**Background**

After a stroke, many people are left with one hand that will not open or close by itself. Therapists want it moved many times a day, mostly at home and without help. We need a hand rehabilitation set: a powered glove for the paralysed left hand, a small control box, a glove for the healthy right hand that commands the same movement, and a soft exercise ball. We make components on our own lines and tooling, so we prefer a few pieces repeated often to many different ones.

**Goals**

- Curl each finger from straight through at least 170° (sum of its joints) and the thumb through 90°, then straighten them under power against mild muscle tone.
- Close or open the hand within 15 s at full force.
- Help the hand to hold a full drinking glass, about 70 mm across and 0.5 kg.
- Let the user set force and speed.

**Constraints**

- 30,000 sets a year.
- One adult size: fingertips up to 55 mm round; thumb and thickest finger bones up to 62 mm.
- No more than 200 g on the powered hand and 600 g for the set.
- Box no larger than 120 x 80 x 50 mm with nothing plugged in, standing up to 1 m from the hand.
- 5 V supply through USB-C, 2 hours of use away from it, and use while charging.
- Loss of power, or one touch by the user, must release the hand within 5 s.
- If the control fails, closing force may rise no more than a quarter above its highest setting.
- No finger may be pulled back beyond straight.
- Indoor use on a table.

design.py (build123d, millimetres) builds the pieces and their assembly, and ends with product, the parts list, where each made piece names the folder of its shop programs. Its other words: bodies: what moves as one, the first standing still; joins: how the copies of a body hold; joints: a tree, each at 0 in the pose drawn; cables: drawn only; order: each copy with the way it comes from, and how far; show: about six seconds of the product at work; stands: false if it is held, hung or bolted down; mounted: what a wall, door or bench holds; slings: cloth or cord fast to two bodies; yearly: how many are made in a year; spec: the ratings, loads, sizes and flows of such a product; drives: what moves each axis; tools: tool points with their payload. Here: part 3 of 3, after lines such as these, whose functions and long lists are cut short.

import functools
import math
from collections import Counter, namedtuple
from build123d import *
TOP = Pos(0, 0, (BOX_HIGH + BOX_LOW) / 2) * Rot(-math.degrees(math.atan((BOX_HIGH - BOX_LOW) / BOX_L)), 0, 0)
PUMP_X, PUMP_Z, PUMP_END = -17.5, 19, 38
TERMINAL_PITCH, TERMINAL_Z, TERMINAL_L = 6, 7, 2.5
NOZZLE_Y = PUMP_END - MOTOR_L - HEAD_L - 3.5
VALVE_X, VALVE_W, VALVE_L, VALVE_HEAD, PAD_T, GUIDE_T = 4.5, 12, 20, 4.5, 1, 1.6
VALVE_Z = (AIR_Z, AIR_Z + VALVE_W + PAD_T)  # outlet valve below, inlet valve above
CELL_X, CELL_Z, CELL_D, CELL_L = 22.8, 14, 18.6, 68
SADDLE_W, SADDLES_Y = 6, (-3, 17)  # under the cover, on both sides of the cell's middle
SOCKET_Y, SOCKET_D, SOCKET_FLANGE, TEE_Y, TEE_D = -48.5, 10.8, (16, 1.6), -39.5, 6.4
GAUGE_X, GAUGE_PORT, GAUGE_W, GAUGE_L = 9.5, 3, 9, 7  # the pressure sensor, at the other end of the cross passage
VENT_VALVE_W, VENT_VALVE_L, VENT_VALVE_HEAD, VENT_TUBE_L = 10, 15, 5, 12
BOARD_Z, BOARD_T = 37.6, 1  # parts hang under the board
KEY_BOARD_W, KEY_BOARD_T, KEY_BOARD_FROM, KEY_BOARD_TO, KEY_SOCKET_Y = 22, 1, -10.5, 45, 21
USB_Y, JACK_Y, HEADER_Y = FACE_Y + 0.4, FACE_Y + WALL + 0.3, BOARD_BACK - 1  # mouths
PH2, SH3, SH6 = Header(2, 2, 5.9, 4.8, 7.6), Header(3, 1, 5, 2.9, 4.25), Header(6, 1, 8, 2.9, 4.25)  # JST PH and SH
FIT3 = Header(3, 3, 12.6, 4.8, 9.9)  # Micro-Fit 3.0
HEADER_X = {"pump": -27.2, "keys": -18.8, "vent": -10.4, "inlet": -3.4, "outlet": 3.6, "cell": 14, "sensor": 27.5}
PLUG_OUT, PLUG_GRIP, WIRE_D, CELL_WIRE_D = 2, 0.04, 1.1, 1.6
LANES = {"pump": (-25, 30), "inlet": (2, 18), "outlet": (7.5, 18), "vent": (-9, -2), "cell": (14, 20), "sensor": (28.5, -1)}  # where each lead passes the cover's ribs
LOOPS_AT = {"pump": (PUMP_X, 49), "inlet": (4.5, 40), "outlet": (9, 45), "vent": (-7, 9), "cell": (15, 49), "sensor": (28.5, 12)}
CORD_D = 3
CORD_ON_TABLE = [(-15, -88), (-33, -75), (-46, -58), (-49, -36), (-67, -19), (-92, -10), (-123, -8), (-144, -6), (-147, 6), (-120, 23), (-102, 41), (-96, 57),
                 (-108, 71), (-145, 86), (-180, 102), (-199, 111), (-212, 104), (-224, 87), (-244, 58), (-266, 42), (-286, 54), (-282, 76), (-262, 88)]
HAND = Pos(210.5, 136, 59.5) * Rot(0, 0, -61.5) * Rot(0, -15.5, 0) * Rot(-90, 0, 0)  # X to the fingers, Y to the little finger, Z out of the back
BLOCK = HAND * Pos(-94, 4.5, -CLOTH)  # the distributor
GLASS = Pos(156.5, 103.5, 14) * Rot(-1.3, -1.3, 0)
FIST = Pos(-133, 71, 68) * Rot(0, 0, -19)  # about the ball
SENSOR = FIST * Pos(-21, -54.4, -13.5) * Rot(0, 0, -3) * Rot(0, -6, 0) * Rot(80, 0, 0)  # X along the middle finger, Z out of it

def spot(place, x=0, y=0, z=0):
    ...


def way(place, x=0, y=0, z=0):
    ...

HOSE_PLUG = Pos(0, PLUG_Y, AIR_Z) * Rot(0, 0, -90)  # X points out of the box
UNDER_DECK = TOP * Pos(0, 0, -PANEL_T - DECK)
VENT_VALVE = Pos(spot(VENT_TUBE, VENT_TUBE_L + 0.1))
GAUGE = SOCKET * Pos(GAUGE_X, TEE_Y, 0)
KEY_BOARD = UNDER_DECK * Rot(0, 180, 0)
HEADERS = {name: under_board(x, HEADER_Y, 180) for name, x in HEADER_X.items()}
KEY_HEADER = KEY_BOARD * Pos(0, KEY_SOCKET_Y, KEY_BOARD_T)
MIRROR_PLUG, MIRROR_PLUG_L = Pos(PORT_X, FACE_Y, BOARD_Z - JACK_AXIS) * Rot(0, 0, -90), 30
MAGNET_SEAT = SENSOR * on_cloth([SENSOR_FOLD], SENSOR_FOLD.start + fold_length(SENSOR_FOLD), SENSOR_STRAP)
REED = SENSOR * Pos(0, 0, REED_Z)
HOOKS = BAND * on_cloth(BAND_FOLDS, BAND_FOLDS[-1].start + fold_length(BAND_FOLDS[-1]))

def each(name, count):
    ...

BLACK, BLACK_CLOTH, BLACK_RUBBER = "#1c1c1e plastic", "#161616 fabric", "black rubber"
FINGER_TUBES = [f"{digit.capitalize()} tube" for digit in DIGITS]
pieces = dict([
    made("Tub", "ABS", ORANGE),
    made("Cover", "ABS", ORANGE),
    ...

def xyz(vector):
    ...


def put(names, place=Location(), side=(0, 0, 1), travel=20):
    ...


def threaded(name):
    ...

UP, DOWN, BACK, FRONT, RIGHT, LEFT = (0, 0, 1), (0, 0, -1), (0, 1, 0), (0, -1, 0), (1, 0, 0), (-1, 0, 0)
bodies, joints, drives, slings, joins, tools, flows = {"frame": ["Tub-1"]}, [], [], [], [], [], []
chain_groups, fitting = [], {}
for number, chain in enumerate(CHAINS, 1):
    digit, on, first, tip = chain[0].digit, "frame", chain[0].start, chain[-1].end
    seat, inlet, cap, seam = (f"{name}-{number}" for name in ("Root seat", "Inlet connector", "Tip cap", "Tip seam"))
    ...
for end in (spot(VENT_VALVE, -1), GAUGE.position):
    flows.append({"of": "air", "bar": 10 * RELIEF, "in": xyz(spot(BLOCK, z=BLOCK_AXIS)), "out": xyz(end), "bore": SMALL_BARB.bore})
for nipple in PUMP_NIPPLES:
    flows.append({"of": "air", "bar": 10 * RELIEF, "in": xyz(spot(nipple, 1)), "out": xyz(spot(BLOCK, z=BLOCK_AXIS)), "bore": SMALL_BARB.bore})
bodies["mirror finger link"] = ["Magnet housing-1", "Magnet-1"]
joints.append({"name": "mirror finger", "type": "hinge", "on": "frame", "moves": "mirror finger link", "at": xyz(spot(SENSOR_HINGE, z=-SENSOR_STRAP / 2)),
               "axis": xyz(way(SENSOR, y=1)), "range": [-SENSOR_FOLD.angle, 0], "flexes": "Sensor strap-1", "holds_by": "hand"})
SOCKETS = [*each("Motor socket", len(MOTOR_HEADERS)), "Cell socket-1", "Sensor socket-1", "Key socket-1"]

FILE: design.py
joins += [
    ["Key panel-1", "Cover-1", "glue"], ["Key board-1", "Cover-1", "glue"], *([foot, "Tub-1", "glue"] for foot in each("Foot", 4)),
    *([socket, "Main board-1", "solder"] for socket in ("USB socket-1", "Mirror jack-1", *SOCKETS)), ["Key socket-2", "Key board-1", "solder"],
    ["Power button-1", "Key board-1", "solder"],
    *([socket.replace("socket", "plug"), socket, "press"] for socket in (*SOCKETS, "Key socket-2")), ["Mirror plug-1", "Mirror jack-1", "press"],
    ["Pump sleeve-1", "Pump motor-1", "glue"], ["Cell sleeve-1", "Cell-1", "glue"],
    ["Valve pad-1", "Tub-1", "glue"], ["Valve pad-1", "Outlet valve-1", "glue"], ["Valve pad-2", "Outlet valve-1", "glue"],
    ["Valve pad-2", "Inlet valve-1", "glue"], ["Valve pad-3", "Tub-1", "glue"], ["Valve pad-3", "Vent valve-1", "glue"],
    *([line, end, "press"] for line, ends in (("Pump tube-1", ("Pump head-1", "Outlet valve-1")), ("Pump tube-2", ("Pump head-1", "Inlet valve-1")),
                                              ("Valve tube-1", ("Air socket-1", "Outlet valve-1")), ("Valve tube-2", ("Socket elbow-1", "Inlet valve-1")),
                                              ("Vent tube-1", ("Socket elbow-2", "Vent valve-1")))
      for end in ends),
    ["Hose-1", "Hose plug-1", "glue"], ["Hose-1", "Distributor-1", "glue"],
    ["Air socket-1", "Tub-1", "glue"], *([fitted, "Air socket-1", "glue"] for fitted in (*each("Socket elbow", 2), "Relief valve-1", "Pressure sensor-1")),
    ["O-ring-1", "Air socket-1", "press"],  # a sliding seal, squeezed by 20%, whose friction keeps the plug turned
    ["Back panel-1", "Wrist band-1", "sew"], ["Hook tape-1", "Wrist band-1", "sew"], ["Thumb gusset-1", "Back panel-1", "sew"],
    ["Band seam-1", "Wrist band-1", "sew"], ["Panel seam-1", "Back panel-1", "sew"], ["Gusset seam-1", "Thumb gusset-1", "sew"],
    ["Palm strap-1", "Back panel-1", "sew"],  # at both ends; it stretches over the hand
    ["Distributor-1", "Wrist band-1", "sew"], ["Distributor cover-1", "Distributor-1", "weld"],  # ultrasonic
    ["Sensor strap-1", "Mirror glove-1", "sew"], ["Switch housing-1", "Sensor strap-1", "glue"], ["Magnet housing-1", "Sensor strap-1", "glue"],
    ["Reed switch-1", "Switch housing-1", "glue"], ["Magnet-1", "Magnet housing-1", "glue"],
    ["Ball-1", "Mirror glove-1", "rests"],  # the wearer's fingers open to take it, and squeeze it
]

order = [
    *chain_groups,
    {"group": "distributor", "steps": [{"put": ["Distributor-1"]}, put("Distributor cover-1", BLOCK)]},
    {"group": "wrist band", "steps": [{"put": ["Wrist band-1"]}, put("Hook tape-1", HOOKS, FRONT, 35), threaded("Band seam-1")]},
    {"group": "glove", "steps": [
        {"put": ["Back panel-1"]}, put("@wrist band", HAND, DOWN, 30), put("Thumb gusset-1", HAND, DOWN, 4), threaded("Panel seam-1"), threaded("Gusset seam-1"),
        *(step for digit in ("thumb", "little", "ring", "middle", "index") for step in fitting[digit]),
        put("Palm strap-1", HAND, DOWN, 40), put("@distributor", BLOCK), *(threaded(f"{name}-1") for name in FINGER_TUBES)]},
    {"group": "valves", "steps": [
        {"put": ["Outlet valve-1"]}, put("Valve pad-2"), put("Inlet valve-1"), put("Valve pad-1", side=DOWN), put(each("Pump tube", 2), side=LEFT),
        put(each("Valve tube", 2), side=FRONT)]},
    {"group": "air socket", "steps": [
        {"put": ["Air socket-1"]}, put("Socket elbow-1"), put("Socket elbow-2", side=BACK), put(["Relief valve-1", "Vent tube-1"], side=LEFT),
        put("Pressure sensor-1", side=RIGHT), put("Vent valve-1", side=LEFT), put("Valve pad-3", side=DOWN)]},
    {"group": "pump", "steps": [{"put": ["Pump motor-1", "Pump head-1"]}, put("Pump sleeve-1", side=BACK, travel=35)]},
    {"group": "air block", "steps": [{"put": ["@valves"]}, put("@pump", side=LEFT), put("@air socket", side=FRONT)]},
    {"group": "cell", "steps": [{"put": ["Cell-1"]}, put("Cell sleeve-1", side=BACK, travel=70)]},
    {"group": "main board", "steps": [{"put": ["Main board-1"]}, put(["USB socket-1", "Mirror jack-1", *SOCKETS], side=DOWN)]},
    {"group": "key board", "steps": [{"put": ["Key board-1"]}, put("Key socket-2", KEY_BOARD), put("Power button-1", UNDER_DECK)]},
    {"group": "cover", "steps": [
        {"put": ["Cover-1"]}, put("@key board", KEY_BOARD, travel=30), put("@main board", side=DOWN, travel=30),
        put(each("Board screw", 4), side=DOWN, travel=30),
        put([socket.replace("socket", "plug") for socket in SOCKETS], side=BACK, travel=6), put("Key plug-2", KEY_BOARD, FRONT, 4), put("Key panel-1", TOP)]},
    {"group": "hose plug", "steps": [{"put": ["Hose plug-1"]}, put("O-ring-1", side=BACK, travel=6)]},
    {"group": "switch", "steps": [{"put": ["Switch housing-1"]}, put("Reed switch-1", SENSOR, RIGHT, 25)]},
    {"group": "magnet", "steps": [{"put": ["Magnet housing-1"]}, put("Magnet-1", MAGNET_SEAT, LEFT, 8)]},
    {"group": "mirror glove", "steps": [{"put": ["Mirror glove-1"]}, put("Sensor strap-1", SENSOR), put("@switch", SENSOR), put("@magnet", MAGNET_SEAT)]},
    {"put": ["Tub-1"]}, put("@air block", travel=40), put("@cell", travel=40), put("@cover", travel=30),
    put(each("Case screw", 4), side=DOWN, travel=35), put(each("Foot", 4), side=DOWN, travel=5),
    {**put("@hose plug", side=FRONT), "turn": {"at": xyz(HOSE_PLUG.position), "axis": [0, 1, 0], "angle": -90}},
    threaded("Hose-1"), put("@glove", BLOCK, RIGHT), put("Glass-1", GLASS, travel=130),
    put("Mirror plug-1", side=FRONT), put("@mirror glove"), put("Ball-1", FIST, (1, 1, -1), 60),
]


def leads(header_place, size, route, colours, end_pitch=None, d=WIRE_D):
    """Wires side by side from a plug along a route of (point, direction); the route is that of their middle."""
    points = [(spot(header_place, 0, -PLUG_OUT, size.high / 2), way(header_place, y=-1)), *route]
    pitches = [size.pitch] * 2 + [end_pitch or size.pitch] * (len(route) - 1)
    return [{"d": min(d, 0.8 * size.pitch), "finish": f"{colour} plastic",
             "through": [["frame", xyz(Vector(at) + Vector((k - (size.poles - 1) / 2) * pitch, 0, 0)), xyz(Vector(ahead))]
                         for (at, ahead), pitch in zip(points, pitches)]} for k, colour in enumerate(colours)]


def service_loop(name, end):
    """Back along the box, round a half circle and forward again: long enough to stand the cover up beside the tub."""
    (x, y), radius = LOOPS_AT[name], (LEAD_Z - end[2]) / 2
    return [((*LANES[name], LEAD_Z), BACK), ((x, y - radius, LEAD_Z), BACK), (((x + end[0]) / 2, y, LEAD_Z - radius), DOWN),
            ((end[0], y - radius, end[2]), FRONT), (end, FRONT)]


LEAD_Z, VALVE_BACK = BOARD_Z - PH2.high / 2, NOZZLE_Y + VALVE_HEAD + VALVE_L
cord = [spot(MIRROR_PLUG, MIRROR_PLUG_L), Vector(4, -102, 17), *(Vector(x, y, CORD_D / 2) for x, y in CORD_ON_TABLE),
        Vector(-227, 90, 5), Vector(-193, 62, 4), Vector(-184, 44, 10), spot(FIST, -47, -58, -36), spot(FIST, -39, -58, -23), spot(REED, -2.5)]
cord_ways = [way(MIRROR_PLUG, 1), *(((b - a).normalized() + (c - b).normalized()).normalized() for a, b, c in zip(cord, cord[1:], cord[2:])), way(REED, 1)]

# Supply rails
#   VBUS   5 V, 1.5 A and 3 A as the pump starts, from the USB-C socket through a 3 A resettable fuse to the charger (0.28 A) and through D5 to VSYS
#   VBAT   3.7 V, from the protected cell (pin 1 plus, red; pin 2 minus, black; pin 3 thermistor, yellow) through an 8.5 A plug,
#          a 5 A resettable fuse and Q4 to VSYS;
#          a part-used cell (3.3 V, 0.12 ohm with its path) gives 1.7 A running and 4.8 A as the pump starts; Q4 is off while USB feeds the box
#   VSYS   3.7 or 4.6 V, to the stop switch Q5 and to two 2.8 V regulators, one for controller and pressure sensor, one for the chips of keys and button alone
#   +5V    5 V, 1 A running and 2.4 A as the pump starts, from the step-up converter behind Q5, whose switch and coil bear 7 A
# Loads and inputs, each on its own keyed plug of the main board
#   pump 0.45 A, 1.8 A at its start: MOSFET Q1 with pulse-width control, two leads
#   pressure sensor: three leads to an analogue input; it is zeroed while the glove is vented, and ends each stroke at the set pressure or vacuum;
#          the highest force setting ends its stroke where the pressure stops rising, held by the relief valve
#   outlet and inlet valve 0.22 A each: MOSFET Q2, two leads each; energised, the pump fills the glove; released, it empties it
#   vent valve 0.1 A: MOSFET Q3, two leads; without current it opens the glove to the room and lets go of pressure and vacuum alike
#   power button, force and speed keys and their lamp: six straight leads to the key board, whose socket has its pins in reverse order
#   stop: the power button's own latch chip toggles Q5, which cuts pump and valves without the controller; Q5 comes on in a ramp, so that VSYS holds
#   mirror switch: two cores through the barrel plug to an input with a pull-up, behind a diode and 22k that keep a power adapter out;
#          the jack's break contact selects mirror mode
# The controller is programmed through its test pads; its firmware is not part of this design
cables = [
    *leads(HEADERS["pump"], PH2, service_loop("pump", (PUMP_X, PUMP_END + TERMINAL_L, PUMP_Z + TERMINAL_Z)), ("red", "black"), TERMINAL_PITCH),
    *leads(HEADERS["inlet"], PH2, service_loop("inlet", (VALVE_X, VALVE_BACK, VALVE_Z[1] + 3)), ("red", "black")),
    *leads(HEADERS["outlet"], PH2, service_loop("outlet", (VALVE_X, VALVE_BACK, VALVE_Z[0] + 3)), ("red", "black")),
    *leads(HEADERS["vent"], PH2, [*service_loop("vent", (-5, NOZZLE_Y, LEAD_Z - 7)), (spot(VENT_VALVE, -VENT_VALVE_HEAD, 0, VALVE_W / 2), DOWN)], ("red", "black")),
    *leads(HEADERS["cell"], FIT3, service_loop("cell", (CELL_X - 4, CELL_L / 2, CELL_Z)), ("yellow", "black", "red"), 2, CELL_WIRE_D),
    *leads(HEADERS["sensor"], SH3, [*service_loop("sensor", (LOOPS_AT["sensor"][0], SADDLES_Y[0] - 3, CELL_Z + 12)), ((GAUGE_X + 6, TEE_Y + 10, CELL_Z + 12), FRONT),
                                    (spot(GAUGE, GAUGE_L / 2, 0, GAUGE_W / 2), DOWN)], ("red", "black", "white")),
    *leads(HEADERS["keys"], SH6, [((HEADER_X["keys"] / 2, (HEADER_Y + KEY_SOCKET_Y) / 2, LEAD_Z + 1.7), (0.7, 0.7, 0)),
                                  (spot(KEY_HEADER, 0, -PLUG_OUT, SH6.high / 2), way(KEY_HEADER, y=1))],
           ("red", "black", "white", "white", "white", "yellow")),
    {"d": CORD_D, "finish": BLACK_RUBBER, "through": [["frame", xyz(at), xyz(ahead)] for at, ahead in zip(cord, cord_ways)]},
]


def hand_pose(share):
    return {joint["name"]: share * joint["range"][0] for joint in joints}


product = {
    "name": "Pneumatic hand rehabilitation glove with pump box and mirror glove",
    "yearly": 30000,
    "pieces": pieces,
    "bodies": bodies,
    "joins": joins,
    "joints": joints,
    "drives": drives,
    "tools": tools,
    "slings": slings,
    "cables": cables,
    "order": order,
    "show": [{"move": hand_pose(share), "seconds": seconds} for share, seconds in ((1, 2.5), (0, 2.5), (0.4, 1), (0, 1))],
    "stands": False,
    "mounted": ["Wrist band-1", "Mirror glove-1"],  # both gloves are worn, and the box stands on its feet
    "spec": {"grams": 516, "volts": 5, "watts": 4.6, "run_hours": 2, "flows": flows},  # the mass is an estimate, without the glass; watts: a cycle's mean
}
